**Pipe milling robot system for drains**

**Who it is for**
- Drain repair contractors. They work from a van, run the machine themselves and repair it in their own workshop.
- Roots and deposits block house drains, and relining closes the side inlets. Digging is the alternative.

**What it is**
- A remote-controlled cutter that works inside the pipe, with its supply line, a trolley that stores the line, and a control station with a picture from the pipe.

**Goals**
- Work in pipes of 75 to 150 mm bore.
- Pass 90 degree bends of 100 mm bore and 100 mm centre-line radius.
- Reach 25 m into the drain.
- Hold still in the pipe while cutting.
- Cut straight ahead, and into the wall at any clock position, without a limit on turns.
- Turn the cutter about the pipe's axis against 5 N m.
- Deliver at least 400 W at the tool.

**Handling**
- One operator. Nothing worked by hand needs more than 200 N.
- Complete system at most 70 kg.
- Trolley, packed and shut: at most 1000 x 600 x 1350 mm high.
- Each handle takes 300 N downward.

**Fits to**
- Site compressor: 42 mm claw coupling, up to 10 bar and 1 m³/min.
- Mains: 230 V, 52 W.
- The contractors' cutting tools: M8 thread.

**Environment and safety**
- Water, sewage, grit and rough handling; IP54.
- Emergency stop at the trolley and at the control station. It stops the cutter and lets the system be pulled out.

**Upkeep**
- Tools are changed on site with hand tools.
- Parts that wear in the pipe can be changed in the contractor's workshop, without returning the machine.

**Volume**
- 120 systems a year.

**Design reasoning**

## What the pipe dictates

The 75 mm bore and the bend set the cutter module. I make it 60 mm across. In the plane of a 100 mm bend, a rigid length L of that diameter passes if (r + 60)² + (L/2)² ≤ (r + 100)², where r is the bend's inner radius. Every rigid millimetre counts, so the module must be a train of short pieces.

The 25 m reach sets the line. A hose with air, wires and a stiffener weighs 0.35 kg/m, and the module about 5 kg. At a friction of 0.5 they drag 43 N and 25 N.

## Four choices

| Task | Chosen | Alternative | Why it loses |
|---|---|---|---|
| Travel | Hose pushed by hand | Driven crawler | 5 kg at 0.5 friction pulls 25 N; the hose alone drags 43 N, and even with a slicker jacket one bend makes it 17 N × 1.37 = 23 N, which leaves no reserve |
| Cutter drive | Air vane motor | 24 V motor | 400 W breaks the 52 W limit, and 17 A through 60 m of 1 mm² copper loses 18 V |
| Hold | Rubber bladder | Spreading feet | They need a 45 mm stroke from a body of 30 mm radius, and can drop into a side inlet |
| Aim | Air-filled sleeve with a chain | Second gearmotor | 64 mm more rigid length raises the smallest bend radius from 76 to 162 mm |

## Pushing 25 m of hose

The hose is 22 mm thick. An 8 mm glass-fibre rod along its lining gives 40 GPa × 201 mm⁴ = 8 N m² of an estimated 10 N m². In a 150 mm pipe the hose starts to coil into a helix at 2.83 × √(10 × 3.43 / 0.064) = 65 N. Without the rod that would be about 29 N. We need 68 N at the mouth of a straight pipe, so this is missed. One 90 degree bend multiplies the push needed beyond it by e^(0.5 × π/2) = 2.2, which makes 98 to 150 N. The hose needs a slicker jacket: at a friction of 0.2 it drags 17 N, which makes 42 N with the module, or 58 N with the bend at the mouth. Whether a jacket keeps to 0.2 in a drain is to be tested.

The hose can cut the corner of the specified bend on a radius of about 330 mm, which strains the rod by 4/330 = 1.2 %. On the reel's inner layer, at 363 mm, it is 1.1 %.

## Holding on and staying flexible

The bladder is nitrile over lengthwise nylon cords, which bridge side inlets. Inside it, five hollow links with ball joints carry push and torque, and swing 30 degrees a joint. Screw heads in the balls carry the torque, so each joint is a hinge, and the hinges lie crosswise in turn. In the last hinge's own plane, the longest rigid length runs from the last ball to the arm's first pin: 184 mm, which needs a bend radius of 76 mm. In the plane across it, the rigid length begins one link earlier: 220 mm, which needs 121 mm.

## Turning and bending the cutter

**Roll.** A 19 mm gearmotor gives 1.8 N m. A 12-tooth pinion and a 37-tooth wheel make that 5.55 N m before losses, at 8 rpm. The shaft runs in a 6805 bearing and a bronze bush, 47 mm apart. A side load of 75 N at the tool puts 75 × 218 / 47 = 348 N on the bush, or 4.8 MPa. A slip ring makes rotation endless.

**Bend.** At 6 bar the sleeve pushes its end flanges apart with about 970 N. The chain lies 13.5 mm off the axis and holds one side, so the arm curls with about 13 N m. Each 4 mm rivet end carries half the force: 39 MPa. Hard stops between the plates limit each pair of pins to 45 degrees, so the four give 90. Measured from the first pin, 173 mm behind the tip, the tool presses with 75 N when straight. At 90 degrees the stretched rubber leaves about 6 N m, or 38 N. The tool touches the wall of a 150 mm pipe at about 24 degrees.

**Spindle.** The vane motor is rated at 0.24 N m and 18,000 rpm: 452 W. It uses about 6.3 cm³ a turn × 18,000 × 7.3 bar absolute = 0.83 m³/min. Graphite-filled vanes run without oil. Exhaust air also blows across the camera and lamp windows.

## Trolley, reel and control case

Two side frames stand 300 mm apart; their main tubes and struts are 25 x 2 mm. With 300 N at a grip's end, about 345 mm beyond the strut's joint, the tube sees 300 × 345 / 770 mm³ = 134 MPa. Annealed 304 yields at about 210 MPa.

The reel is a cage of eight bent rods round a hub that holds the valves and their driver board. A pad brake presses with an estimated 520 N at 128 mm radius: 20 N m dry, about 13 N m wet, against an estimated 10 N m from coil and unbalance. If it slips, the coiled rod drives the hose out, so a second knob screw locks the parked reel. Nearly eight turns take its end through one of six holes in the hub disc, at 72 mm radius; the next hole is never more than 30 degrees away. There 10 N m press with 139 N, which bends the screw with 139 × 27.5 / 53 mm³ = 72 MPa. A nut on its inner end keeps it from being lost. The control case sits on a swivel and lifts off.

## Materials and processes at 120 a year

Only the two rubber sleeves justify moulds. Everything else comes from bar, tube, rod or sheet, so shapes stay round, flat or simply bent.

| Pieces | Material | Process |
|---|---|---|
| Frame tubes, spokes, hose guide | 304 | Bent, rolled or sawn; coped tube ends; TIG welded |
| Hub disc and cover, bearing plates, brackets | 304 | Laser-cut, some bent |
| Hose stems, spigots, links, flanges, head | 316 | Turned and drilled; spigots also milled |
| Nose | 304 | Turned and drilled |
| Roll gears | 16MnCr5 | Hobbed, case-hardened; pinion journals and wheel faces ground |
| Rotor, motor cylinder | 420 | Turned, rotor slots milled; hardened, ground |
| Motor end plates | Phosphor bronze | Turned |
| Valve manifold | 6061-T6 | Milled and drilled |
| Chain shoes | Acetal | Milled |
| Bladder, arm sleeve | Nitrile with cords | Pressed and vulcanised |
| Tool body | C45 | Turned, flats milled; carbide grit brazed on |

Bought: wheels, grips, reel bearings, air swivel, slip rings, valves, gearmotor, camera, lamps, case, monitor and hose.

## Air and wires

Air passes the claw coupling, ball valve, filter, swivel and hollow axle to three valves in the hub. The hose then carries motor air, two 4 mm control tubes and eight cores. In the arm, the motor's air tube slides through an O-ring as the arm bends; a crimped collar and a stop ring keep it from being blown out.

Either stop button cuts the roll motor and all valves, so the cutter stops and arm and bladder vent. The roll motor, valves and electronics take at most 1.8 A × 24 V = 43 W.

## Assembly and repair

1. Build the vane motor as a stack, clamped by the nose.
2. Rivet the chain, weld it to its flanges, snap on the shoes, then add the roll joint.
3. Slide on the arm sleeve, then fit head, inlet cap, motor and tool.
4. Join the core, attach the arm, slide on the bladder from the hose end and fit the coupling.
5. Separately, weld frame and cage, then fit supply, reel, air group, hose, wheels and case.

A thin spanner in the 4 mm gap behind the tool holds the spindle for a tool change, and a 32 mm spanner turns the tool by its flats. The arm sleeve comes off once nose, inlet cap, head and both arm rings are removed. The bladder comes off over the hose end once the bayonet coupling is open and both bladder rings are unscrewed.

## Check against the brief

- **75 to 150 mm bore:** the 60 mm module passes; the bladder's grip at both ends of the range is to be tested.
- **Bend of 100 mm radius:** missed when the last core joint lies across the bend, which then takes 121 mm. In that joint's own plane the rigid length needs only 76 mm, so the operator has to turn the module by its hose; to be tested. The last core joint must become a universal joint, so that this holds in every plane; its strength, and whether 30 degrees a joint get the module round, have to be worked out. The arm bends one way only, so the operator first rolls it toward the bend.
- **25 m reach:** the hose is 30 m long; pushing it that far is missed on paper and to be tested after the change, because 68 N, or more with a bend, is past the 65 N helix limit.
- **Holding still:** to be tested.
- **Any clock position:** met, with 0 to 90 degrees of bend and endless roll.
- **Straight ahead:** to be tested. The tool cuts ahead, but has no feed while the bladder holds, so the operator vents it, pushes the running tool on, held by the hose alone, and clamps again, which takes an estimated 35 s in a 150 mm pipe. A feed stroke would lengthen the module, so the buyer has to say whether such steps are enough.
- **5 N m roll:** to be tested; gears, bush and seals may take no more than a tenth. Their friction has to be worked out, and a stronger gearmotor chosen if it is more.
- **400 W:** to be tested; 452 W rated at 6.3 bar, for which hose and air tube may lose only 0.7 of the valve's 7 bar, a loss still to be calculated.
- **200 N by hand:** to be tested; 68 N estimated for pushing, up to 150 N with one bend, and 54 kg × 9.81 × 0.31 m / 0.92 m = about 180 N to tip the trolley back onto its wheels, whose own 3 kg don't count. Lifting the trolley into the van is missed: 57 kg × 9.81 = 559 N, so one operator needs a ramp or a lift.
- **70 kg:** met, 62 kg.
- **Trolley size:** missed, because the cutter module has no holder and can fall on a foot; without it, the trolley takes about 900 x 510 x 1190 mm with the lid shut and the cable loop included. The holder's place has to be worked out: within this size, no more than 20 × 0.92 / (5 × 9.81) = 0.375 m ahead of the axle, because tipping has only 20 N to spare, and with the hose behind the module bent no tighter than 330 mm.
- **300 N per handle:** met at the grips, 134 of 210 MPa; missed at the hoop under the case, whose two 10 mm legs see 300 × 139 / (2 × 98 mm³) = 213 MPa, so it needs thicker rod.
- **Compressor:** coupling met; air use to be tested, 0.83 of 1 m³/min. Swivel and cutter valve are rated for just the 10 bar; the filter's rating has to be confirmed.
- **Mains:** voltage met; draw to be tested, 43 W before the power supply's own loss.
- **M8 tools:** met.
- **IP54:** missed at the control panel and the monitor's bezel, where a 5 mm cable leaves a gap in a 6.5 mm grommet; glands must replace both. The rest is to be tested.
- **Emergency stop:** two buttons, met; release time to be tested.
- **Tool change:** to be tested; the spindle has flats, and so has our own tool, because without them it would be gripped by its grit, which cuts hands.
- **Workshop repair:** met for bladder, arm sleeve and vane motor, and for the hose too: its ends need a swaging press, so spare hoses come with both ends swaged on.
- **120 a year:** met by these processes.

Weak spots that the buyer still has to judge: the bladder fills and vents slowly through 30 m of 2.5 mm bore, an estimated 35 s to reach a 150 mm pipe's wall. The camera sees the tool's rim and the work, but not its tip. Roll position is held by gear friction and judged from the picture; whether that friction holds 5 N m has to be worked out. The wet brake has little reserve; on the parked reel I don't accept that, so a screw locks it, which the operator has to turn in.

## Open points

- The module's holder, the universal core joint, the slicker jacket, the two glands, the thicker hoop and the ramp or lift aren't in the model that follows.
- The holder, the core joint, the push over 25 m, the glands, the hoop, the loading and the buyer's answers hold up its release.

design.py (build123d, millimetres) builds the pieces and their assembly, and ends with product, the parts list, where each made piece names the folder of its shop programs. Its other words: bodies: what moves as one, the first standing still; joins: how the copies of a body hold; joints: a tree, each at 0 in the pose drawn; stops: copies that meet at the end of a range; loops: pins that close a linkage; couples: gears, screws, belts and cables; followers: pushed along until they touch; springs: their two ends; cables: drawn only; order: each copy with the way it comes from, and how far; show: about six seconds of the product at work; yearly: how many are made in a year; spec: the ratings, loads, sizes and flows of such a product; drives: what moves each axis; tools: tool points with their payload. Part 1 of 5:

FILE: design.py
"""Push-in pipe milling robot: cutter module, hose reel trolley and control case."""

from collections import namedtuple
from math import acos, atan2, cos, degrees, radians, sin, sqrt, tan

from build123d import *


# A turned shape is two contours of (diameter, z[, chamfer[, radius of the arc that ends here]]), z rising.
Turned = namedtuple("Turned", "outside inside")
# A hole: its depth is that of the full diameter. end is "point", "flat" or "reamed".
Bore = namedtuple("Bore", "at along d depth tap tap_depth pitch countersink end", defaults=(0, 0, 0, 0, "point"))
# Bent stock: steps are ("FEED", length), ("BEND", angle, radius) and ("TURN", angle).
Run = namedtuple("Run", "start heading toward steps")
Thread = namedtuple("Thread", "male d pitch z0 z1")
UP, DOWN = (0, 0, 1), (0, 0, -1)


def polar(r, angle, z=0):
    return Vector(r * cos(radians(angle)), r * sin(radians(angle)), z)


def radial(r, z, angles, *sizes, **more):
    """Holes that point at the axis from radius r."""
    return [Bore(polar(r, a, z), polar(-1, a), *sizes, **more) for a in angles]


def axial(r, z, angles, along, *sizes, **more):
    """Holes on a pitch circle."""
    return [Bore(polar(r, a, z), along, *sizes, **more) for a in angles]


def groove(d, floor, z, width):
    return [(d, z), (floor, z), (floor, z + width), (d, z + width)]


def ribbed(d, floor, z, count, pitch=5, width=2):
    """Grooves that a hose or sleeve is pressed into."""
    return [p for k in range(count) for p in groove(d, floor, z + k * pitch, width)]


def grid(dx, dy, x=0, y=0):
    return [(x + i * dx / 2, y + j * dy / 2) for i in (-1, 1) for j in (-1, 1)]


# ---- Frame. Its flat pieces are drawn as seen from the side: x to the rear, y up, z toward the red panel.
FRAME_HALF = 150
MAIN_D, TIE_D, TUBE_WALL = 25, 22, 2
LEG_X, STRUT_X, RAIL_Z = -316, 294, 53
WELD_GAP = 0.15
MAIN_RUN = Run((LEG_X, 8, 0), (0, 1, 0), (1, 0, 0), [("FEED", 87), ("BEND", 17, 60), ("FEED", 50), ("BEND", 27, 1700), ("FEED", 50), ("BEND", 9, 60), ("FEED", 270)])
STRUT_RUN = Run((STRUT_X, 38, 0), (0, 1, 0), (-1, 0, 0), [("FEED", 166), ("BEND", 50, 640), ("FEED", 64.5)])
BRACE_RUN = Run((-202, 394.7, 0), polar(1, -15), polar(1, -105), [("FEED", 46), ("BEND", 26, 900), ("FEED", 118)])
TUBE_SHORT = 4                                    # a coped tube ends this far before the other's centre line
CROSS_TUBES = (80, 1050)                          # distances along the main tube
WHEEL_X, WHEEL_D, WHEEL_W, WHEEL_Y, RIM_D, WHEEL_HUB = 314, 250, 80, 215, 118, 64
AXLE_D, JOURNAL_D = 25, 19.9
AXLE_SHOULDER = WHEEL_Y - WHEEL_HUB / 2 - 0.3
AXLE_END = WHEEL_Y + WHEEL_HUB / 2 + 0.3
WHEEL_AXLE = Turned([(JOURNAL_D, -AXLE_END, 1), (JOURNAL_D, -AXLE_SHOULDER), (AXLE_D, -AXLE_SHOULDER, 0.5), (AXLE_D, AXLE_SHOULDER, 0.5), (JOURNAL_D, AXLE_SHOULDER), (JOURNAL_D, AXLE_END, 1)], [])
AXLE_BORES = [Bore((0, 0, s * AXLE_END), (0, 0, -s), 6.8, 22, 8, 18) for s in (1, -1)]
GUIDE_D = 10
GUIDE_RUN = Run((-95, 595, 0), polar(1, 57), polar(1, 147), [("FEED", 69), ("BEND", 33, 20), ("FEED", 45), ("TURN", -90), ("BEND", 180, 22), ("FEED", 8), ("BEND", 100, 22)])
GUIDE_Y = -FRAME_HALF + (MAIN_D + GUIDE_D) / 2
TIES = (545, 750, 1005)                           # cable ties, along the main tube
CONTROL_CABLE_D, TIED_AT = 12, (10.5, 15.5)       # the cable's centre beside the tube's: inward, outward

# ---- Side box and bearing plates
PLATE_T, BOX_T, BOX_DEPTH, PANEL_T = 3, 1.5, 63, 3
BOX_CORNERS = [(-169, 410, 46), (22, 694, 46), (192, 526, 660), (269, 269, 46), (146, 269, 60), (18, 346, 900)]   # x, z, inner radius
BOX_SEAM = 135                                    # along the first edge
PANEL_GAP = 0.5
LEDGE_W, LEDGE_T, GASKET_W, GASKET_T, GASKET_GAP = 10, 2, 8, 6, 4        # the posts let the panel squeeze the foam by a third
PANEL_SCREWS = [(29, 622), (-97, 434), (207, 316)]
CONTROL_HOLE = 22.3                               # IEC 60947 hole for 22 mm controls
BOX_PORTS = [(0, 248, 36, CONTROL_HOLE), (0, 193, 36, CONTROL_HOLE), (0, 88, 36, CONTROL_HOLE), (3, 76, 19, 20), (3, 94, 40, 20)]   # edge, along it, height, diameter
STRUT_LUGS, BRACE_LUGS, LUG_W = (330, 660), (115, 350), 30
GUSSET_STRUT, GUSSET_BRACE = (280, 150), (505, 470)                     # where the plate fills the corner above the wheel
REEL_X, REEL_Z = -4, 462
BEARING_SCREWS = [(REEL_X + s * 37.5, REEL_Z) for s in (-1, 1)]          # KFL005 flange unit
BEARING_FLANGE = 8
STAY_AT = (REEL_X, REEL_Z - 58)                   # holds the slip ring's stator
WELL_D, WELL_WALL, WELL_DRAIN = 101.6, 2, (42, 12)                       # parts the air swivel from the mains; the drain's radius and width
SWIVEL_ANGLE, SWIVEL_PORT, GROMMET_HOLE = -38, 40, 20
BRAKE_R = 128
BRAKE_AT = Vector(REEL_X, REEL_Z) + polar(BRAKE_R, -45)
PARK_R, PARK_HOLE, PARK_TRAVEL = 72, 12, 11.5     # a second knob screw locks the parked reel through a hole in its hub disc
PARK_AT = Vector(REEL_X, REEL_Z) + polar(PARK_R, 90)
SUPPLY_AT = Pos(112, 470) * Rot(0, 0, -60)
RELAY_AT = Pos(25, 556)
SUPPLY_HOLES, RELAY_HOLES = [(-27.5, 0), (27.5, 0)], [(-25, 0), (25, 0)]
SENSOR_AT, EARTH_AT, PANEL_EARTH_AT = (-4, 378), (-60, 505), (-66, 430)  # pressure sensor and earth studs
STUD_FLANGE, LUG_T, TOOTHED_T, EARTH_NUT_H = 1, 1, 0.5, 3.2
POST_D, BOX_POST_L, HUB_POST_L = 12, BOX_DEPTH - PANEL_T, 127


def post_bores(length):
    return [Bore((0, 0, z), along, 5, 16, 6, 13) for z, along in ((length, DOWN), (0, UP))]


# ---- Air inlet group
AIR_Y, AIR_Z, VALVE_X, FILTER_X, TEE_X = -190, 188, -122, -59, -4
VALVE_SCREWS = [(VALVE_X + s * 11, AIR_Z + 18) for s in (-1, 1)]
SPACER_L = 20
AIR_BRACKET = [(-170, RAIL_Z + TIE_D / 2 + WELD_GAP, 0), (-152, 135, 80), (-96, 190, 30), (-96, 262, 80)], [(-125, 264, 0), (-178, 150, 200), (-198, RAIL_Z + TIE_D / 2 + WELD_GAP, 0)]
AIR_BRACKET_TOP = (160, 128)                      # along the brace
G12 = (21, 1.814)                                 # G1/2 pipe thread, ISO 228

# ---- Reel, drawn as seen from the side and turned so that the valves are up
REEL_ANGLE = 30
SPOKES, ROD_D, CAGE_R, CAGE_HALF = 8, 10, 417, 76
SPOKE_RUN = Run((150, 0, -CAGE_HALF), (1, 0, 0), UP, [("FEED", CAGE_R - 170), ("BEND", 90, 20), ("FEED", 2 * CAGE_HALF - 40), ("BEND", 90, 20), ("FEED", 84)])
OPEN_RING_R, BACK_RING_R, RING_GAP = 318, 394, 0.1
OPEN_RING_Z, BACK_RING_Z = CAGE_HALF - ROD_D, -CAGE_HALF - ROD_D
HOSE_D, HOSE_BORE, COIL_LAYERS = 22, 17, (5, 4, 3)
HUB_D, HUB_T, COVER_T, COVER_CHORD = 410, 4, 2, 173
HUB_BACK = -CAGE_HALF + ROD_D / 2
HUB_FACE = HUB_BACK + HUB_T
HUB_POSTS = grid(148, 148)
HUB_BOSS = Turned([(34.8, 0, 0.5), (34.8, HUB_T), (55, HUB_T, 0.5), (55, 10, 0.5), (45, 10), (45, 45, 1)], [(25.05, 0, 0.5), (25.05, 45, 0.5)])
HUB_BOSS_BORES = radial(22.5, 32, (210, 330), 6.8, 14, 8, 13)
REEL_AXLE_HALF, REEL_AXLE_D, REEL_AXLE_BORE = 153, 25, 13
AXLE_MOUTH = [(16, 0, 0.3), (16, 14), (14.5, 14), (14.5, 19), (REEL_AXLE_BORE, 19)]
REEL_AXLE = Turned([(REEL_AXLE_D, s * REEL_AXLE_HALF, 1) for s in (-1, 1)], [(d, s * (REEL_AXLE_HALF - depth), *c) for s in (-1, 1) for d, depth, *c in AXLE_MOUTH[::-s]])
REEL_AXLE_THREADS = [Thread(False, 16, 1.5, z, z + 14) for z in (-REEL_AXLE_HALF, REEL_AXLE_HALF - 14)]
REEL_AXLE_PORT = radial(12.5, 0, (0,), 11, 11.5, 12, 10.5, 1)
BRAKE_BOSS = Turned([(15.8, 0, 0.5), (15.8, PLATE_T), (24, PLATE_T, 0.5), (24, 55, 1)], [(10.5, 0), (10.5, 35), (10, 35), (10, 55)])
BRAKE_BOSS_THREAD = Thread(False, 10, 1.5, 35, 55)
BRAKE_PAD = Turned([(20, 0, 1), (20, 22, 1)], [])
BRAKE_PAD_BORE = Bore((0, 0, 22), DOWN, 8.5, 15, 10, 12)
BRAKE_LIFT, BRAKE_BACK, BRAKE_PITCH = 0.5, 3, BRAKE_BOSS_THREAD.pitch
BRAKE_FLEX = 1.8                                  # hub disc and bearing plates give this much before the screw's stop nut seats
MANIFOLD = (140, 58, 36)
MANIFOLD_END, MANIFOLD_TOP, MANIFOLD_Y, PORT_Z = MANIFOLD[0] / 2, MANIFOLD[1] / 2, 141, 20
VENT_Y, PILOT_Y, OUTLET_Y, GALLERY_Y = 12.5, 13.5, -3, -19
# A valve's cavity: the tapped mouth's diameter, drill, pitch and depth, then each reamed land's diameter and depth. The lands part its ports.
CUTTER_CAVITY, PILOT_CAVITY = ((20, 18.5, 1.5, 23), (16, 38), (10, 47)), ((12, 11, 1, 21), (5, 47))
CUTTER_COIL, PILOT_COIL = (34, 52), (24, 44)      # diameter and height
MOTOR_VALVE_X, PILOT_VALVES_X, MANIFOLD_SCREWS = -38, (2, 32), [(-16, 17), (52, 17)]
# The hub's hose is held on each fitting's tail by a union nut. The fitting's hexagon, thread and tail: size, and where each ends
HUB_HOSE_D, UNION_HEXAGON, UNION_THREAD, UNION_TAIL, UNION_NUT = 16, (21, 5), (20, 14), (11.6, 24), (23, 6.5, 25)   # the nut's flats, start and end


def cavity(x, steps):
    (thread, d, pitch, depth), *lands = steps
    mouth = (x, MANIFOLD_TOP, PORT_Z), (0, -1, 0)
    return [Bore(*mouth, d, depth, thread, 10, pitch, end="flat"), *[Bore(*mouth, *land, end="flat" if land != lands[-1] else "reamed") for land in lands]]


MANIFOLD_BORES = {
    "+Y": cavity(MOTOR_VALVE_X, CUTTER_CAVITY) + [b for x in PILOT_VALVES_X for b in cavity(x, PILOT_CAVITY)],
    "+X": [Bore((MANIFOLD_END, GALLERY_Y, PORT_Z), (-1, 0, 0), 11, 114, 12, 12, 1)],
    "-X": [Bore((-MANIFOLD_END, OUTLET_Y, PORT_Z), (1, 0, 0), 14.5, 20, 16, 17, 1.5, end="flat"), Bore((-MANIFOLD_END, OUTLET_Y, PORT_Z), (1, 0, 0), 10, 28)],
    "+Z": [Bore((x, PILOT_Y, MANIFOLD[2]), DOWN, 4.2, 13, 5, 7) for x in PILOT_VALVES_X] + [Bore((MOTOR_VALVE_X, VENT_Y, MANIFOLD[2]), DOWN, 11, 14, 12, 10, 1)],
    "-Z": [Bore((x, y, 0), UP, 5, 15, 6, 12) for x, y in MANIFOLD_SCREWS]}

# ---- Hose ends. Each hose is swaged onto a ribbed stem, which squeezes its wall by a fifth or more.
STEM_BORE, STEM_L, HOSE_STEM, LEADER_STEM_D, SWAGED_D, SWAGED_BORE = 14, 24, 18, 17.4, 25, 22
UNSWAGED_D = 26
LOCK_D, LOCK_COLLAR, LOCK_L, HOSE_END_L = 17.2, (18.5, 2), 3, 70          # the sleeve's lip closes into the groove behind the collar


def stem(d, tip, way, locked=False):
    """The outside of a ribbed stem whose root lies that way from its tip, z rising."""
    back, root = STEM_L + LOCK_COLLAR[1], STEM_L + LOCK_COLLAR[1] + LOCK_L
    points = [(d - 1, 0), (d, 2), *ribbed(d, d - 0.8, 4, 4), (d, STEM_L)] + [(LOCK_COLLAR[0], STEM_L), (LOCK_COLLAR[0], back), (LOCK_D, back), (LOCK_D, root)] * locked
    return [(across, tip + way * z) for across, z in points][::way]


SWAGE_L = STEM_L + LOCK_COLLAR[1] + LOCK_L
SWAGE_SLEEVE = Turned([(SWAGED_D, 0, 0.3), (SWAGED_D, SWAGE_L - 0.1, 0.3)], [(SWAGED_BORE, 0, 0.6), (SWAGED_BORE, SWAGE_L - LOCK_L + 0.1), (LOCK_D, SWAGE_L - LOCK_L + 0.1), (LOCK_D, SWAGE_L - 0.1)])
PUSH_ROD_D, ROD_SHANK, ROD_END_D, ROD_END_L, ROD_SOCKET_L, ROD_SCREWS_Z, ROD_AT = 8, (9, 48), 11, 90, 30, (5, 15), 270
ROD_SOCKET_D, ROD_FLOOR = PUSH_ROD_D + 0.1, ROD_END_L - ROD_SOCKET_L
ROD_END = Turned([(ROD_SHANK[0], 0, 0.5), ROD_SHANK, (ROD_END_D, ROD_FLOOR - 3), (ROD_END_D, ROD_END_L, 0.5)], [(0, 0), (0, ROD_FLOOR), (ROD_SOCKET_D, ROD_FLOOR), (ROD_SOCKET_D, ROD_END_L)])
ROD_END_BORES = [b for z in ROD_SCREWS_Z for b in radial(ROD_SHANK[0] / 2, z, (0,), 2.5, 11, 3, 10.5)]
TAIL_D, TAIL_IN, TAIL_BODY, TAIL_L = 32, 14.5, 56, 95
HOSE_TAIL = Turned([(16, 0, 1), (16, 12), (13.6, 12), (13.6, TAIL_IN), (TAIL_D, TAIL_IN, 0.5), (TAIL_D, TAIL_BODY, 0.5), (SWAGED_BORE, TAIL_BODY), (SWAGED_BORE, TAIL_L - SWAGE_L), *stem(HOSE_STEM, TAIL_L, -1, True)],
                   [(10, 0, 0.3), (10, 18), (STEM_BORE, 18), (STEM_BORE, TAIL_L, 0.4)])
HOSE_TAIL_THREAD = Thread(True, 16, 1.5, 0, 12)
HOSE_TAIL_BORES = [Bore((0, TAIL_D / 2, z), (0, -1, 0), 7, 13, 8, 12, 1) for z in (24, 37, 50)]

# ---- Driver board, in a sealed box on the hub disc
BOARD_T, STANDOFF_L = 1.6, 10
DRIVER_BOARD, DRIVER_HOLES, DRIVER_Y = (110, 70), grid(100, 60), -128
DRIVER_PLUGS = {"supply": (-28, 27), "cutter valve": (-7, 27), "clamp valve": (10, 27), "bend valve": (27, 27), "hose": (0, -27)}
DRIVER_BOX, DRIVER_LID, DRIVER_WALL, DRIVER_BOSS = (160, 90, 52), 8, 3, 8
DRIVER_FEET, DRIVER_LID_SCREWS = [(-70, 0), (70, 0)], grid(146, 76)
HUB_LEAD_D, GLAND_Z, DRIVER_GLANDS = 4, 39, {"hose": -50, "supply": -29, "cutter valve": -8, "clamp valve": 13, "bend valve": 34}

# ---- Control case and its mount. The case is drawn about its hinge.
BRACKET_T, BRACKET_R, BRACKET_TOP, BRACKET_X = 3, 15, 972, (-8, 68)
BRACKET_FOOT = (860, 908)                         # along the main tube
MOUNT_X = sum(BRACKET_X) / 2
SOCKET_H, TRAY_T, TRAY = 26, 3, (170, 220)
SOCKET = Turned([(72, 0, 0.5), (72, SOCKET_H, 1)], [(36, 0, 0.5), (36, SOCKET_H, 1)])
SOCKET_SCREWS = axial(27, 0, (60, 180, 300), UP, 4.2, 14, 5, 11)
SOCKET_LOCK = radial(36, 13, (0,), 9, 21, 10, 20.5, 1)
PIVOT = Turned([(35.9, 0, 1), (35.9, 24, 0.5)], [])
PIVOT_SCREWS = axial(10, 24, (60, 180, 300), DOWN, 4.2, 14, 5, 11)
PIVOT_LOCK = radial(17.95, 11, (0,), 6.2, 8)
TRAY_SCREWS = grid(140, 190, -12)
BAIL_D, BAIL_HALF, BAIL_R = 10, 90, 20
BAIL_RUN = Run((30, -BAIL_HALF, 0), (-1, 0, 0), UP, [("FEED", 45), ("BEND", 17, BAIL_R), ("FEED", 112), ("TURN", 90), ("BEND", 90, BAIL_R), ("FEED", 2 * (BAIL_HALF - BAIL_R)),
                                                     ("BEND", 90, BAIL_R), ("FEED", 112), ("TURN", -90), ("BEND", 17, BAIL_R), ("FEED", 45)])
HINGE_X, HINGE_Z, LID_OPEN = 146, 1107, 100
CASE_X, CASE_L, CASE_W, CASE_WALL, CASE_RIM, LID_H = -147, 254, 348, 4, 10, 68
CASE_FLOOR = BRACKET_TOP + SOCKET_H + TRAY_T - HINGE_Z
CASE_GUSSET, CASE_GUSSET_PITCH, CASE_FOOT, CASE_FEET = (6, 9, 4), 76, (18, 5), grid(196, 270)   # out, along the wall, thick; diameter, height
CASE_SOCKET = (-60, -57)                          # y, z on the back wall
DESK_T, DESK_Z, BEZEL_Z = 2, -14, 34
CASE_R, DESK_GAP, DESK_FOAM = 24, 2, 3            # a foam trim on each panel's edge fills the gap to the case
DESK_SCREWS = grid(216, 310)
JOYSTICKS, BUTTONS, DIMMER, DESK_STOP, DESK_GROMMET = [(-18, -110), (-18, 110)], [(-78, y) for y in (-45, 0, 45)], (52, 110), (52, -110), (84, -30)
CONTROL_BOARD, CONTROL_HOLES = (70, 110), grid(60, 100)
CONTROL_PLUGS = {"left stick": (0, -47), "right stick": (0, 47), "buttons": (27, 0), "reel": (-27, -22), "monitor": (-27, 2), "dimmer": (-27, 22)}
MONITOR, MONITOR_SCREWS, WINDOW = (170, 256, 26), grid(156, 242), (137, 218)   # 10 inch

# ---- Cutter module. Its pieces are drawn along z, toward the tool; x is the side to which the arm bends.
MODULE_D, MODULE_AT, MODULE_HEADING = 60, (-451, -838), -9.5
# Stations: where each piece begins, from the hose end.
AT_INSERT, AT_BAYONET, AT_SPIGOT, AT_FACE, AT_COLLAR, AT_BLADDER, AT_CORE, AT_YOKE = 44.5, 55, 63, 70, 75, 88, 110.5, 288
AT_BULKHEAD, AT_GEARMOTOR, AT_SHAFT, AT_TAIL_BUSH, AT_PINION_BUSH, AT_WHEEL, AT_SKIRT, AT_SLIP_RING, AT_GEAR_FACE, AT_HOUSING = 368, 378.5, 380, 383.5, 384.5, 391, 392.5, 403, 404.5, 405
AT_TUBE, AT_NUT, AT_ROLL_BEARING, AT_ROLL_SEAL, AT_ARM_RING, AT_ARM, AT_ARM_SLEEVE, ARM_ROOT, ARM_TIP = 404, 425, 430, 442, 446.5, 449.5, 455.5, 465, 533
AT_CAP, AT_HEAD_BOARD, AT_HEAD, AT_MOTOR, AT_NOSE, AT_CYLINDER, AT_FRONT_PLATE, AT_SLEEVE, AT_TOOL = 536, 545, 559, 568, 571, 576, 608, 617, 627
LEADER_D, LEADER_BORE, LEADER_R, LEADER_BEND, LEADER_TILT, LEADER_IN = 23, 17, 95, 58, 35, STEM_L
FERRULE_L = 90
FERRULE = Turned([(SWAGED_D, 0, 0.3), (SWAGED_D, FERRULE_L, 0.3)], [(SWAGED_BORE, 0, 0.6), (SWAGED_BORE, FERRULE_L, 0.6)])
LEADER_STEM = Turned([*stem(LEADER_STEM_D, 0, 1), (SWAGED_BORE, STEM_L, 0.3), (SWAGED_BORE, FERRULE_L - STEM_L, 0.3), *stem(HOSE_STEM, FERRULE_L, -1)], [(STEM_BORE, 0, 0.4), (STEM_BORE, FERRULE_L, 0.4)])
LEADER_STEM_BORES = [b for z in ROD_SCREWS_Z for b in radial(SWAGED_BORE / 2 - 0.55, FERRULE_L / 2 + z, (ROD_AT,), 3.4, 5, countersink=6.72)]
PIN_SEAT = {2: 1.99, 3: 2.99, 4: 3.98}            # reamed for a press fit on m6 pins
# Push-in fittings with a key socket inside: thread, pitch, thread length, body, body length, tube, key. They are tightened down a bore, and take their tube by pushing alone.
AIR_FITTING, TUBE_FITTING = (12, 1, 7, 16, 18, 10, 7), (5, 0.8, 4, 8, 13, 4, 2)
CONE = Turned([*stem(LEADER_STEM_D, 0, 1, True), (SWAGED_D, SWAGE_L), (56, 47), (56, AT_BAYONET - 0.1, 0.4)],
              [(STEM_BORE, 0, 0.4), (STEM_BORE, 31), (36, 42), (36, AT_INSERT), (40, AT_INSERT), *groove(40, 42.4, 46, 2), (40, AT_BAYONET - 0.1, 0.8)])
CONE_SCREW_Z, CONE_SCREWS_AT = 51.5, (90, 210, 330)
CONE_SCREWS = radial(28, CONE_SCREW_Z, CONE_SCREWS_AT, 3.3, 10.5, 4, 10)
INSERT_FLOOR, INSERT_FACE, COUPLING_D, SOCKET_D, PLUG_D = 10, AT_FACE - AT_INSERT, 46.8, 36, 14
INSERT = Turned([(39.9, 0, 0.8), (39.9, 14), (COUPLING_D, 14, 0.3), (COUPLING_D, 18.3, 0.3), (SOCKET_D - 0.1, 18.3), *groove(SOCKET_D - 0.1, 33.5, 21.5, 2), (SOCKET_D - 0.1, INSERT_FACE, 0.6),
                 (PLUG_D - 0.1, INSERT_FACE), (PLUG_D - 0.1, INSERT_FACE + 8, 0.8)], [(30, 0, 0.4), (30, INSERT_FLOOR), (10, INSERT_FLOOR, 0.5), (10, INSERT_FACE + 8, 0.3)])
PORT_R, NIPPLE_R, CONTACTS_R, CLAMP_PORT, BEND_PORT, PLUG_PORT, DOWEL_R, DOWEL_AT = 11, 9.3, 12.3, 0, 120, 240, 14.5, 60
PORT_D, PORT_SEAL, PORT_POCKET = 2.5, (4, 1.5), (6.8, 1.2)               # the pocket grips its O-ring, which stays in when the coupling is open
INSERT_BORES = {"-Z": axial(NIPPLE_R, INSERT_FLOOR, (CLAMP_PORT, BEND_PORT), UP, 4.2, 7, 5, 5),
                "+Z": axial(PORT_R, INSERT_FACE, (CLAMP_PORT, BEND_PORT), DOWN, *PORT_POCKET, end="flat") + axial(PORT_R, INSERT_FACE, (CLAMP_PORT, BEND_PORT), DOWN, PORT_D, 10)
                + axial(CONTACTS_R, INSERT_FACE, (PLUG_PORT,), DOWN, 7, INSERT_FACE - INSERT_FLOOR + 0.5, end="flat") + axial(DOWEL_R, INSERT_FACE, (DOWEL_AT,), DOWN, PIN_SEAT[3], 5.5, end="reamed"),
                "jig": radial(19.95, CONE_SCREW_Z - AT_INSERT, CONE_SCREWS_AT, 4.1, 2.4)}
BAYONET = Turned([(MODULE_D, 0, 1), (MODULE_D, 19.8, 0.5)], [(40.1, 0, 0.3), (40.1, 3.5), (COUPLING_D + 0.15, 3.5), (COUPLING_D + 0.15, 19.8, 0.6)])
# Each pin of the ring enters a slot in the spigot, rides up its ramp, which draws the faces together, and meets the slot's end. The screw then drops into a hole.
BAYONET_SLOTS, BAYONET_TWIST, BAYONET_Z, BAYONET_RAMP, BAYONET_FLOOR, BAYONET_PIN_TIP = (0, 90, 180, 270), 30, 6.5, 0.8, 19.8, 21.2
BAYONET_TRACK = [(8.3, -4, 1.6), (8.3, BAYONET_Z + 2.2, 1.6), (-8, BAYONET_Z + 2.2, 2), (-8, BAYONET_Z - 2, 2), (-3.5, BAYONET_Z - 2, 0), (3.3, BAYONET_Z - 2 - BAYONET_RAMP, 1), (3.3, -4, 1.6)]
BAYONET_PINS = radial(MODULE_D / 2, AT_SPIGOT - AT_BAYONET + BAYONET_Z, [a - BAYONET_TWIST / 2 for a in BAYONET_SLOTS], PIN_SEAT[4], 8, end="reamed")
BAYONET_SCREW = radial(MODULE_D / 2, AT_SPIGOT - AT_BAYONET + BAYONET_Z, (45,), 3.3, 9, 4, 8.5)[0]
LOCK_HOLES = radial(COUPLING_D / 2, BAYONET_Z, [a + 45 for a in BAYONET_SLOTS], 4.1, 2.9)
# The bladder's bore is plain, and slides onto plain seats. At each end a ring's lip squeezes a neck by a fifth, and the bead behind it has a cord ring that can't pass the lip.
BLADDER_D, BLADDER_BORE, BLADDER_L, BEAD_L, BLADDER_NECK, BLADDER_SEAT, LIP_BORE, LIP_L, FLARE_L = 58, 49, 304, 4.5, 54.8, 49.4, 54, 3, 4.5
BLADDER_END = [(BLADDER_D, 0, 0.5), (BLADDER_D, BEAD_L, 0.5), (BLADDER_NECK, BEAD_L), (BLADDER_NECK, BEAD_L + LIP_L), (BLADDER_D, BEAD_L + LIP_L + FLARE_L)]
BLADDER = Turned(BLADDER_END + [(d, BLADDER_L - z, *chamfer) for d, z, *chamfer in BLADDER_END[::-1]], [(BLADDER_BORE, 0), (BLADDER_BORE, BLADDER_L)])
CORDS, CORD_D, CORD_CIRCLE, BEAD_CORE = 60, 1, 52, (50.8, 56.4, 3)
# The beads are folded into the rings on the bench, so no thread or edge passes over the rubber. The three go on together from the hose end, soaped, and a pin spanner screws each ring home.
BLADDER_RING_L, BEAD_ROOM, RING_NUT_L = 25, BLADDER_D - 0.4, AT_BLADDER - AT_COLLAR - 0.2
RING_MOUTH = [(BEAD_ROOM, 0, 0.3), (LIP_BORE, FLARE_L), (LIP_BORE, FLARE_L + LIP_L - 0.1, 0.4), (BEAD_ROOM, FLARE_L + LIP_L - 0.1)]
BLADDER_RING = Turned([(MODULE_D, 0, 0.3), (MODULE_D, BLADDER_RING_L, 0.2)], [*RING_MOUTH, (BEAD_ROOM, 18), (58.2, 18), (58.2, 19.9), (58, 20), (58, BLADDER_RING_L)])
BLADDER_RING_THREAD = Thread(False, 58, 0.75, 20, BLADDER_RING_L)
REAR_BLADDER_RING = Turned([(MODULE_D, 0, 0.3), (MODULE_D, BLADDER_RING_L, 0.3)],
                           [(48, 0, 0.3), (48, RING_NUT_L), (BEAD_ROOM, RING_NUT_L), *[(d, BLADDER_RING_L - z, *chamfer) for d, z, *chamfer in RING_MOUTH[::-1]]])
REAR_BLADDER_RING_THREAD = Thread(False, 48, 1, 0, RING_NUT_L)
SPANNER_HOLES, RINGS_TURN = radial(MODULE_D / 2, 5, (0, 180), 3, 1.6, end="flat"), 160   # in both rings
BALL_D, NECK_D, CORE_BORE, CORE_D, CUP_D, CORE_PITCH, CORE_LINKS, CORE_PIN_Z = 40, 30, 27, 45, 40.2, 35.5, 5, 6   # each joint swings 30 degrees either way
BALL_HALF = sqrt(BALL_D ** 2 - NECK_D ** 2) / 2
FIRST_BALL = AT_CORE + CORE_PIN_Z - AT_SPIGOT
LINK_BALL = CORE_PIN_Z + CORE_PITCH
CORE_PIN_HEAD, CORE_PIN_SEAT = 7.1, 18.5          # a cap screw in the ball; its head is the trunnion


def cup_bores(*angles):
    return radial(CORE_D / 2, CORE_PIN_Z, angles, CORE_PIN_HEAD, 4.5)


def ball_bores(z, angle):
    return radial(BALL_D / 2, z, (angle,), CORE_PIN_HEAD, BALL_D / 2 - CORE_PIN_SEAT, end="flat") + radial(BALL_D / 2, z, (angle,), 3.3, 9.5, 4, 8.5)


SPIGOT_FACE, SPIGOT_FLOOR, AIR_OFFSET = AT_FACE - AT_SPIGOT, 27, -3.2
RING_STOP = AT_COLLAR + RING_NUT_L - AT_SPIGOT
REAR_SPIGOT = Turned([(COUPLING_D, 0, 0.6), (COUPLING_D, 12.4), (48, 13), (48, 23), (46.4, 23), (46.4, RING_STOP), (BLADDER_BORE - 0.2, RING_STOP), (BLADDER_SEAT, RING_STOP + 1.5),
                      (BLADDER_SEAT, 37, 1), (NECK_D, 37), (NECK_D, FIRST_BALL - BALL_HALF), (NECK_D, FIRST_BALL + BALL_HALF, 0, BALL_D / 2)],
                     [(SOCKET_D, 0, 0.8), (SOCKET_D, SPIGOT_FACE), (PLUG_D, SPIGOT_FACE, 0.5), *groove(PLUG_D, 16.4, 10, 2), (PLUG_D, 16), (0, 16), (0, SPIGOT_FLOOR),
                      (CORE_BORE, SPIGOT_FLOOR), (CORE_BORE, FIRST_BALL + BALL_HALF, 0.3)])
REAR_SPIGOT_THREAD = Thread(True, 48, 1, 13, 23)
REAR_FITTINGS = axial(AIR_OFFSET, SPIGOT_FLOOR, (BEND_PORT,), DOWN, 11, 11.5, 12, 8.5, 1) + axial(NIPPLE_R, SPIGOT_FLOOR, (BEND_PORT,), DOWN, 4.2, 7, 5, 5)
REAR_SPIGOT_BORES = (axial(PORT_R, SPIGOT_FACE, (CLAMP_PORT,), UP, PORT_D, 21) + axial(PORT_R, SPIGOT_FACE, (BEND_PORT,), UP, PORT_D, 14.5) + axial(CONTACTS_R, SPIGOT_FACE, (PLUG_PORT,), UP, 7, 20.5)
                     + axial(DOWEL_R, SPIGOT_FACE, (DOWEL_AT,), UP, 3.1, 6) + REAR_FITTINGS + LOCK_HOLES)
CORE_LINK = Turned([(CORE_D, 0, 0.5), (CORE_D, 15), (NECK_D, 25), (NECK_D, LINK_BALL - BALL_HALF), (NECK_D, LINK_BALL + BALL_HALF, 0, BALL_D / 2)],
                   [(CUP_D, 0, 1), (CUP_D, 12.5), (CORE_BORE, 22.3), (CORE_BORE, LINK_BALL + BALL_HALF, 0.3)])
GEAR_MODULE, PINION_TEETH, WHEEL_TEETH, GEAR_SHIFT, BACKLASH, GEAR_W, TOOTH_LEAD = 0.6, 12, 37, 0.4, 0.04, 8, 0.5
GEAR_CENTRES = GEAR_MODULE * (PINION_TEETH + WHEEL_TEETH) / 2
GEARMOTOR_D, GEARMOTOR_L, GEARMOTOR_SCREWS, MOTOR_SHAFT_D, MOTOR_FLAT = 19, 64, (-7.3, 7.3), 4, 1.5
MOTOR_PILOT, MOTOR_SHAFT_L, MOTOR_SCREW_SUNK = 1.5, 7.8, 5
# Bore, outside and length. The pinion runs between two bushes, so the tooth force stays off the motor's shaft; the roll shaft's tail runs in the third.
PINION_BUSH, NOSE_BUSH, TAIL_BUSH = (6.01, 10.03, 6), (3.02, 4.53, 4), (12.02, 14.03, 6)
PINION_JOURNAL, PINION_NOSE, PINION_TAIL, PINION_END, PINION_PLAY = 5.98, 2.98, AT_GEARMOTOR + MOTOR_PILOT + 0.2 - AT_WHEEL, 13.2, 0.06
PINION_FLOOR = AT_GEARMOTOR + MOTOR_SHAFT_L + 0.3 - AT_WHEEL             # the bore is blind, so that no air passes through it
PINION_CHIP_ROOM = 2 * MOTOR_FLAT, 2
BULKHEAD, MOTOR_SEAT, GEAR_FACE, HOUSING_BORE = AT_BULKHEAD - AT_YOKE, AT_GEARMOTOR - AT_YOKE, AT_GEAR_FACE - AT_YOKE, 48
FRONT_SPIGOT = Turned([(CORE_D, 0, 0.5), (CORE_D, 86), (BLADDER_SEAT, 92), (BLADDER_SEAT, 104.4), (HOUSING_BORE - 0.04, 104.4), (HOUSING_BORE - 0.04, GEAR_FACE, 0.7)],
                      [(CUP_D, 0, 1), (CUP_D, BULKHEAD), (0, BULKHEAD), (0, 88), (8, 88), (8, 91.6), (12.2, 91.6), *groove(12.2, 14.5, 93, 2), (12.2, 95.5), (14, 95.5), (14, 101.5, 0.3),
                       (23.5, 101.5), (23.5, GEAR_FACE, 0.3)])
MOTOR_SLOT, MOTOR_SLOT_FLOOR = 24, 5              # the gearmotor slides in along it
WINDOW_SPAN, WINDOW_W, WINDOW_FLOOR = (24, 74), 22, 15                   # fingers guide the tubes into their fittings through it
CAVITY_PORT_R, LEAD_PORT_R, LEAD_SOCKET_R, LEAD_SOCKET, LEAD_PLUG_L = 16, 18.5, 19.8, (6, 8), 10   # M5 connector, IEC 61076-2-105
SKIRT_SCREWS, SKIRT_SCREW_Z = (45, 90, 150, 210, 270, 315), 3.9          # they pass between the drillings; the bladder ring covers them
FRONT_FITTINGS = [Bore((AIR_OFFSET, 0, BULKHEAD), UP, 11, 9.5, 12, 7.8, 1), *axial(CAVITY_PORT_R, BULKHEAD, (BEND_PORT,), UP, 4.2, 7, 5, 5)]
FRONT_SPIGOT_BORES = {"+Z": [Bore((GEAR_CENTRES, y, GEAR_FACE), DOWN, 4.2, MOTOR_SCREW_SUNK, end="flat") for y in GEARMOTOR_SCREWS] + axial(LEAD_SOCKET_R, GEAR_FACE, (PLUG_PORT,), DOWN, *LEAD_SOCKET, end="flat"),
                      "jig": [Bore((GEAR_CENTRES, 0, MOTOR_SEAT), UP, 10, 20.8, end="reamed"), Bore((GEAR_CENTRES, 0, MOTOR_SEAT + 20), UP, 4.5, 7.5, end="reamed"), *FRONT_FITTINGS, *cup_bores(90, 270),
                              *[Bore((GEAR_CENTRES, y, GEAR_FACE - MOTOR_SCREW_SUNK), DOWN, 2.2, 21.5) for y in GEARMOTOR_SCREWS], *axial(CAVITY_PORT_R, GEAR_FACE, (BEND_PORT,), DOWN, 3, 30),
                              *axial(LEAD_PORT_R, GEAR_FACE - LEAD_SOCKET[1], (PLUG_PORT,), DOWN, 3, 29), *radial(HOUSING_BORE / 2, AT_SKIRT - AT_YOKE + SKIRT_SCREW_Z, SKIRT_SCREWS, 2.5, 8, 3, 7)]}
SKIRT_D, HOUSING_FLOOR, STAY_R, ROLL_BEARING_SEAT = 56.7, 35, 21.2, 36.99
ROLL_HOUSING = Turned([(SKIRT_D, 0, 0.2), (SKIRT_D, 7.3), (58, 7.8), (58, 10.8), (SKIRT_D, 10.8), (SKIRT_D, AT_HOUSING - AT_SKIRT), (MODULE_D, AT_HOUSING - AT_SKIRT, 0.3), (MODULE_D, 50.5), (55, 53.5)],
                      [(HOUSING_BORE, 0, 0.6), *groove(HOUSING_BORE, 50.4, 8.6, 2), (HOUSING_BORE, AT_GEAR_FACE - AT_SKIRT), (46, AT_GEAR_FACE - AT_SKIRT), (46, HOUSING_FLOOR), (ROLL_BEARING_SEAT, HOUSING_FLOOR, 0.3),
                       *groove(ROLL_BEARING_SEAT, 39, 36.4, 1.1), (ROLL_BEARING_SEAT, 44.5), (32, 44.5), (32, 45), (28.2, 45), *groove(28.2, 30.5, 46.2, 2), (28.2, 49), (32, 49), (32, 49.5), (36.98, 49.5), (36.98, 53.5, 0.5)])   # 6805 seat M7
ROLL_HOUSING_THREAD = Thread(True, 58, 0.75, 7.8, 10.8)
ROLL_HOUSING_BORES = radial(SKIRT_D / 2 - 0.2, SKIRT_SCREW_Z, SKIRT_SCREWS, 3.2, 5.5, countersink=6.72) + axial(STAY_R, HOUSING_FLOOR, (180,), UP, PIN_SEAT[2], 4.5, end="reamed")
ROLL_SHAFT_D, ROLL_TAIL_D, ROLL_SHAFT_L, WHEEL_SEAT, WHEEL_FLATS, WHEEL_CORNERS, WHEEL_PLAY = 15, 11.97, 76, AT_WHEEL - AT_SHAFT, 13, 14.4, 0.06   # the wheel sits on a hexagon
# The motor's air tube slides in an O-ring as the arm bends. The collar on its end has 36 mm to run before it meets the stop ring behind that seal; 90 degrees draw 23.
AIR_TUBE_D, TUBE_BORE, TUBE_COLLAR, COLLAR_BORE, SEAL_BORE, STOP_RING_L, TUBE_SEAL_L = 10, 10.4, (11.5, 11), 11.8, 12.5, 3, 2
SHAFT_FLANGE, STOP_SEAT = AT_ARM - AT_SHAFT, ROLL_SHAFT_L - TUBE_SEAL_L - STOP_RING_L
ROLL_SHAFT = Turned([(ROLL_TAIL_D, 0, 0.6), *groove(ROLL_TAIL_D, 11.5, 9.85, 1.1)[:3], (WHEEL_CORNERS, WHEEL_SEAT - 0.05), (WHEEL_CORNERS, WHEEL_SEAT + GEAR_W),
                     (ROLL_SHAFT_D, WHEEL_SEAT + GEAR_W), (ROLL_SHAFT_D, 44), (25, 44, 0.7), *groove(25, 23.5, 48.2, 1.8), (25, 57), (28, 57, 0.6),
                     (28, SHAFT_FLANGE - 3), (50.7, SHAFT_FLANGE - 3, 0.3), (50.7, SHAFT_FLANGE, 0.3), (14.97, SHAFT_FLANGE), (14.97, ROLL_SHAFT_L, 0.5)],
                    [(8, 0, 0.3), (8, AT_TUBE - AT_SHAFT), (COLLAR_BORE, AT_TUBE - AT_SHAFT), (COLLAR_BORE, STOP_SEAT), (SEAL_BORE, STOP_SEAT), (SEAL_BORE, ROLL_SHAFT_L, 0.3)])
STOP_RING = Turned([(SEAL_BORE - 0.05, 0), (SEAL_BORE - 0.05, STOP_RING_L)], [(TUBE_BORE - 0.2, 0), (TUBE_BORE - 0.2, STOP_RING_L)])
ROLL_SHAFT_THREAD = Thread(True, 25, 1, 44, 48.2)
HEAD_LEAD_D = 2                                   # four cores: 9 V, lamps, video and ground
SHAFT_PORT_R, FLANGE_PORT_R, ARM_AIR, ARM_WIRES, ARM_SCREW_R, ARM_SCREWS = 9.4, 10.8, 130, 230, 18.3, (45, 135, 225, 315)
ROLL_SHAFT_BORES = axial(SHAFT_PORT_R, SHAFT_FLANGE, (ARM_AIR, ARM_WIRES), DOWN, 3, 26) + axial(ARM_SCREW_R, SHAFT_FLANGE - 3, ARM_SCREWS, UP, 3.4, 4, countersink=6.72)
RING_NUT = Turned([(32, 0, 0.4), (32, 4, 0.3), (28.6, 4), (28.6, 5)], [(25, 0), (25, 5)])
RING_NUT_THREAD, RING_NUT_FLATS = Thread(False, 25, 1, 0, 5), 30
# The arm's sleeve has a bead at each end, in a groove of the flange. The bead is 5.6 thick, and the gap over the land before it is 2.1.
ARM_D, ARM_BORE, ARM_L, ARM_BEAD, ARM_BEAD_L, ARM_LAND, ARM_GROOVE, ARM_GROOVE_L, ARM_RING_D, ARM_RING_BORE = 52, 46.4, 87, 40.7, 3.5, 46.6, 41.6, 5, 54, 50.8
ARM_SLEEVE = Turned([(ARM_D, 0, 0.5), (ARM_D, ARM_L, 0.5)], [(ARM_BEAD, 0, 1), *groove(ARM_BEAD, ARM_BORE, ARM_BEAD_L, ARM_L - 2 * ARM_BEAD_L), (ARM_BEAD, ARM_L, 1)])
# The winding stops 4 mm short of each bead, and 2 mm inside each ring. So the ends are plain rubber, which stretches a seventh to pass the lands.
ARM_CORD, ARM_CORD_CIRCLE, UNCORDED_L = 0.6, 49.2, ARM_BEAD_L + 4
REAR_LAND, FRONT_LAND, SHAFT_NOSE = AT_ARM_SLEEVE + ARM_BEAD_L - AT_ARM, AT_ARM_SLEEVE + ARM_L - ARM_BEAD_L - ARM_TIP, ROLL_SHAFT_L - SHAFT_FLANGE + 0.1
REAR_FLANGE = Turned([(50.7, 0, 0.3), (50.7, REAR_LAND - ARM_GROOVE_L), (ARM_GROOVE, REAR_LAND - ARM_GROOVE_L), (ARM_GROOVE, REAR_LAND), (ARM_LAND, REAR_LAND, 0.5), (ARM_LAND, ARM_ROOT - AT_ARM, 0.8)],
                     [(29, 0), (29, 1.2), (15, 1.2, 0.4), (15, SHAFT_NOSE), (TUBE_BORE, SHAFT_NOSE), (TUBE_BORE, 10), (13, ARM_ROOT - AT_ARM, 0.5)])   # its bore flares for the air tube
RING_SCREWS, AT_RING_SCREWS = (0, 120, 240), 451.8
REAR_FLANGE_BORES = (axial(ARM_SCREW_R, 0, ARM_SCREWS, UP, 2.5, 10.5, 3, 8.5) + axial(FLANGE_PORT_R, 1.2, (ARM_AIR, ARM_WIRES), UP, 4.5, 15)
                     + radial(25.35, AT_RING_SCREWS - AT_ARM, RING_SCREWS, 2.5, 6.3, 3, 5.3))
# The sleeve goes on over the front flange, soaped and up a fitting cone, and both rings after it; so it is changed with only the head taken off.
FRONT_RING_L, FRONT_STEP, HEAD_BORE = AT_HEAD - ARM_TIP, 20, 45
REAR_ARM_RING = Turned([(ARM_RING_D, 0, 0.3), (ARM_RING_D, ARM_ROOT - AT_ARM_RING, 0.3)], [(ARM_RING_BORE, 0, 0.8), (ARM_RING_BORE, ARM_ROOT - AT_ARM_RING, 0.8)])
REAR_ARM_RING_BORES = radial(ARM_RING_D / 2, AT_RING_SCREWS - AT_ARM_RING, RING_SCREWS, 3.1, 3)
FRONT_ARM_RING = Turned([(ARM_RING_D, 0, 0.3), (ARM_RING_D, FRONT_RING_L, 0.3)], [(ARM_RING_BORE, 0, 0.8), (ARM_RING_BORE, FRONT_STEP), (HEAD_BORE, FRONT_STEP), (HEAD_BORE, FRONT_RING_L, 0.3)])
CHAIN_X, CHAIN_PITCH, CHAIN_H, CHAIN_T, CHAIN_GAP, BLOCK_W, CHAIN_END, RIVET_D = 13.5, 14, 12, 2.5, 10, 9.8, 13, 4
CHAIN_PINS = [ARM_ROOT + CHAIN_END + k * CHAIN_PITCH for k in range(4)]
CHAIN_MIDDLE, BLOCK_EYE, BLOCK_WAIST = sum(CHAIN_PINS) / 4, 10, 7
# Each rivet has two shoulders that keep the plates apart; the block turns on its body, in MoS2 grease.
RIVET_BODY, RIVET_PLAY, RIVET_HEAD_D, RIVET_HEAD_H, RIVET_CROWN_R = 5, 0.05, 7, 2.4, 3.75
# The stops of the bend: the plates' heels meet when the chain is straight, and their toes when each pin has turned 22.5 degrees. The toes then stand square to the block, so they don't wedge it aside.
HEEL_LEAN, END_HEEL_AT, TOE_LEAN, TOE_AT = 6, 6.05, 22.5, CHAIN_PITCH / 2   # each face's lean, and its distance from its own pin
SIDE_HEEL_AT = CHAIN_PITCH * cos(radians(HEEL_LEAN)) - END_HEEL_AT
# Three shoes clip over the chain, one at each end and one in the middle. Their round rims carry the sleeve's wall, 1.6 MPa at 6 bar, and keep it 2 mm off the plates and their stops.
SHOE_D, SHOE_L, SHOE_BACK, SHOE_CORNER, SHOE_EDGE, SHOE_PLAY, SHOE_BARB, SHOE_RELIEF, SHOE_POCKET = 46, 12, 4, 3.5, 1.5, 0.1, 0.6, 1.6, 2.6
SHOE_SIDE, SHOE_FLOOR, SHOE_CATCH = CHAIN_GAP / 2 + CHAIN_T + SHOE_PLAY, CHAIN_X + CHAIN_H / 2 + SHOE_PLAY, CHAIN_X - CHAIN_H / 2 - SHOE_PLAY
END_SHOES_Z = (ARM_ROOT + SHOE_L / 2, ARM_TIP - SHOE_L / 2)
# The middle shoe's legs straddle the air tube, and a roller between them keeps it on the arm's axis.
LEGS_END, LEGS_W, ROLLER, ROLLER_PIN = -14, 26, (3.2, 7, 15), (3, 24)    # the roller's bore, outside and length
ROLLER_X = -(AIR_TUBE_D + ROLLER[1]) / 2 - 0.2
ROLLER_BORE = Bore((ROLLER_X, LEGS_W / 2, 0), (0, -1, 0), ROLLER_PIN[0], LEGS_W + 1)
CAP_D, CAP_SEAT = 19, 19
FRONT_FLANGE_L = 37

FRONT_FLANGE = Turned([(ARM_LAND, 0, 0.8), (ARM_LAND, FRONT_LAND, 0.5), (ARM_GROOVE, FRONT_LAND), (ARM_GROOVE, FRONT_LAND + ARM_GROOVE_L), (ARM_LAND, FRONT_LAND + ARM_GROOVE_L, 0.8), (ARM_LAND, FRONT_STEP, 0.2),
                       (HEAD_BORE - 0.1, FRONT_STEP), (HEAD_BORE - 0.1, FRONT_FLANGE_L, 0.8)],
                      [(15, 0, 1), (15, AT_CAP - ARM_TIP), (CAP_D, AT_CAP - ARM_TIP), *groove(CAP_D, 21.4, 6, 2), (CAP_D, 10, 0.6), (38, 10), (38, FRONT_FLANGE_L - 3), (41, FRONT_FLANGE_L)])
HEAD_SCREWS, HEAD_SCREW_Z, HEAD_BOARD_R, HEAD_BOARD_SCREWS, HEAD_BOARD = (0, 90, 180, 270), 4, 14.3, (0, 180), (37.2, 20)
FRONT_FLANGE_BORES = axial(HEAD_BOARD_R, 10, HEAD_BOARD_SCREWS, DOWN, 1.6, 7, 2, 5.5) + axial(HEAD_BOARD_R, 10, (ARM_WIRES,), DOWN, 3, 11)
# The head's screws are tapped in the head and stand in blind pockets, behind its O-ring: no hole leads into the dry room of board and wires.
SCREW_POCKETS = radial(HEAD_BORE / 2, FRONT_RING_L + HEAD_SCREW_Z, HEAD_SCREWS, 4.1, 1.7, end="flat")
INLET_CAP = Turned([(CAP_D - 0.1, 0, 0.6), (CAP_D - 0.1, 26), (33.9, 26, 0.5), (33.9, 32, 0.3)], [(16.3, 0), (16.3, CAP_SEAT), (12, CAP_SEAT), (12, 29), (30, 29), (30, 31.2), (32.4, 31.2), (32.4, 32)])
INLET_CAP_THREAD = Thread(False, 12, 1, CAP_SEAT, 29)
EYE_R, EYE_L, WINDOW_Z, CAMERA_AT, LAMPS_AT = 23.4, 13, 28, 0, (35, 145, 215, 325)
HEAD_SEAL, LEAD_ROOM = 7.5, (50, 10.5)            # the room's bore and start
# The groove at the windows' height breaks into each eye's hole, and blows a sheet of exhaust air across its window. Each eye stands on a narrow ledge, and the room behind it takes its leads.
HEAD = Turned([(ARM_RING_D, 0, 0.4), (ARM_RING_D, 26), (42, 35)],
              [(HEAD_BORE, 0, 0.6), *groove(HEAD_BORE, 47.4, HEAD_SEAL, 2), *groove(HEAD_BORE, *LEAD_ROOM, 16 - LEAD_ROOM[1])[:3], (38, 16, 0.4), (38, 23.5), (38.6, 23.5), (38.6, WINDOW_Z - 0.6),
               (40.1, WINDOW_Z), *groove(40.1, 42.8, WINDOW_Z, 1.5)[1:], (40.1, 35, 0.4)])
HEAD_THREAD = Thread(False, 38, 1, 16, 23.5)
HEAD_PLUGS = {"arm": 270, "eyes": 135}            # where the two latching plugs stand on the head board
HEAD_BORES = {"+Z": axial(EYE_R, 35, (CAMERA_AT, *LAMPS_AT), DOWN, 5, 35 - WINDOW_Z + EYE_L, end="flat"), "jig": radial(ARM_RING_D / 2, HEAD_SCREW_Z, HEAD_SCREWS, 3.3, 7, 4, 6.5)}
NOSE_SEAL = 12.8
NOSE = Turned([(36.2, 0, 0.3), (36.2, 3.1), (38, 4), (38, 10), (36.4, 10), (36.4, 11.7), (38.5, 11.7), *groove(38.5, 36.1, NOSE_SEAL, 2), (38.5, 18), (40, 18, 0.3), (40, 46), (26, 52)],
              [(34, 0, 0.4), *groove(34, 36.5, 15.8, 20.7), (34, 46), (17, 46), (17, 47), (19, 47), (19, 52, 0.3)])
NOSE_THREAD = Thread(True, 38, 1, 4, 10)
NOSE_BORES = [b for z, d in ((26, 3.2), (34.5, 3.2), (16.8, 1.5)) for b in radial(20, z, range(0, 360, 45), d, 3)]   # the small holes feed the head's groove
MOTOR_D, CYLINDER_D, CYLINDER_L, ROTOR_D, ECCENTRIC, END_GAP = 33.98, 25, 32, 22, 1.45, 0.03
INLETS = [polar(12.6, a) for a in (50, 76)]
MOTOR_PIN = polar(13.8, 0)
CYLINDER_EXHAUST_Z = 14.2
CYLINDER_EXHAUST = radial(17, CYLINDER_EXHAUST_Z, (205, 235, 265), 5.5, 7)
# The band's rear end is pinched between a rib of the cylinder and the nose's bore. Its free end stops short of the nose's large exhaust holes, so it covers none of those however far it lifts.
BAND_SEAT, BAND_RIB, BAND_Z, BAND_L, BAND_BORE, BAND_WALL = 30.6, (31.4, 3.5), 7, 11.5, 30, 1.5
REAR_PLATE = Turned([(MOTOR_D, 0, 0.3), *groove(MOTOR_D, 31.6, 4.5, 2), (MOTOR_D, 8, 0.3)], [(18.99, 0, 0.3), (18.99, 6), (15, 6), (15, 6.5), (6.5, 6.5), (6.5, 8)])   # 626 seat M7
REAR_PLATE_BORES = [Bore(p + (0, 0, 8), DOWN, 4, 9) for p in INLETS] + [Bore(MOTOR_PIN + (0, 0, 8), DOWN, 2.05, 5)]
FRONT_PLATE = Turned([(MOTOR_D, 0, 0.3), (MOTOR_D, 9, 0.4)], [(11.4, 0), (11.4, 1.5), (17, 1.5), (17, 2), (21.99, 2), (21.99, 9, 0.3)])   # 608 seat M7
DRUM, ROTOR_RELIEF = (8 + END_GAP, 8 + CYLINDER_L - END_GAP), 55
ROTOR = Turned([(6, 0, 0.3), (6, DRUM[0]), (ROTOR_D, DRUM[0]), (ROTOR_D, DRUM[1]), (8, DRUM[1]), *groove(8, 6.2, ROTOR_RELIEF, 2.5), (8, 71, 0.9)], [])
ROTOR_THREAD = Thread(True, 8, 1.25, 57.5, 71)
VANES, VANE, SLOT_W, SLOT_FLOOR = 4, (6.4, 2, 31.9), 2.1, 4.5
SPRING_D, SPRING_WIRE, SPRING_L, SPRING_FREE, SPRING_Z = 1.8, 0.2, 12, 15, (22.5, 25.5)   # each spreads two opposite vanes
ROTOR_BORES = [Bore(polar(SLOT_FLOOR, a, z), polar(-1, a), 2, 2 * SLOT_FLOOR) for a, z in zip((0, 90), SPRING_Z)]
ROTOR_SPACER = Turned([(11, 0), (11, 2 + END_GAP)], [(8.05, 0, 0.3), (8.05, 2 + END_GAP)])
SLEEVE_D, SLEEVE_L, SLEEVE_FLATS, FLATS_L = 12, 10, 10, 3.5             # a thin spanner holds the spindle while the tool is changed
SPINDLE_SLEEVE = Turned([(SLEEVE_D, 0, 0.5), (SLEEVE_D, SLEEVE_L, 0.3)], [(8.1, 0, 0.3), (8.1, SLEEVE_L, 0.3)])
TOOL_D, TOOL_FLATS, GRIT = 40, 32, 0.3             # the flats are free of grit, for a spanner
TOOL = Turned([(TOOL_D - 4, 0), (TOOL_D, 2), (TOOL_D, 4), (0, 4 + TOOL_D / 2, 0, TOOL_D / 2)], [])
TOOL_BORE = Bore((0, 0, 0), UP, 6.8, 16.5, 8, 14)                       # M8 tool thread, ISO 261


# ---- Sketches and features that several pieces share
def chamfered(turned):
    """The contours as (r, z, arc radius), with their chamfers drawn."""
    inside = turned.inside or [(0, turned.outside[0][1]), (0, turned.outside[-1][1])]
    loop = [(Vector(p[0] / 2, p[1]), *p[2:], 0, 0) for p in turned.outside + inside[::-1]]
    outer, inner = [], []
    for k, (corner, size, arc, *_) in enumerate(loop):
        ends = [corner + (loop[j % len(loop)][0] - corner).normalized() * size for j in (k - 1, k + 1)] if size else [corner]
        (outer if k < len(turned.outside) else inner).extend((p.X, p.Y, arc) for p in ends)
    return outer, inner[::-1]


def half_section(turned):
    outer, inner = chamfered(turned)
    points = outer + inner[::-1]
    legs = [(a[:2], b[:2], b[2]) for a, b in zip(points, points[1:] + points[:1]) if a[:2] != b[:2]]
    with BuildSketch(Plane.XZ) as sketch:
        with BuildLine():
            add([Edge.make_line(a, b) for a, b, radius in legs if not radius])
            for a, b, radius in legs:
                if radius:
                    RadiusArc(a, b, -radius)
        make_face()
    return sketch.sketch


def stepped(steps, bore=0):
    """Half section of plain cylinders in a row: (diameter, from, to)."""
    return half_section(Turned([(d, z) for d, *span in steps for z in span], [(bore, steps[0][1]), (bore, steps[-1][2])]))


def rounded_corners(corners):
    """For each corner (x, y, radius): where its arc starts, its middle, its end, and the angle turned to the left."""
    arcs = []
    for k, (x, y, r) in enumerate(corners):
        here = Vector(x, y)
        back, on = ((Vector(*corners[j % len(corners)][:2]) - here).normalized() for j in (k - 1, k + 1))
        half = acos(back.dot(on)) / 2
        turn = (180 - 2 * degrees(half)) * (1 if on.cross(back).Z > 0 else -1)
        arcs.append((here + back * (r / tan(half)), here + (back + on).normalized() * (r / sin(half) - r), here + on * (r / tan(half)), turn))
    return arcs


def outline(corners, plane=Plane.XY):
    arcs = rounded_corners(corners)
    with BuildSketch(plane) as sketch:
        with BuildLine():
            for (start, middle, end, _), following in zip(arcs, arcs[1:] + arcs[:1]):
                if (end - start).length > 1e-6:
                    ThreePointArc(start, middle, end)
                Line(end, following[0])
        make_face()
    return sketch.sketch
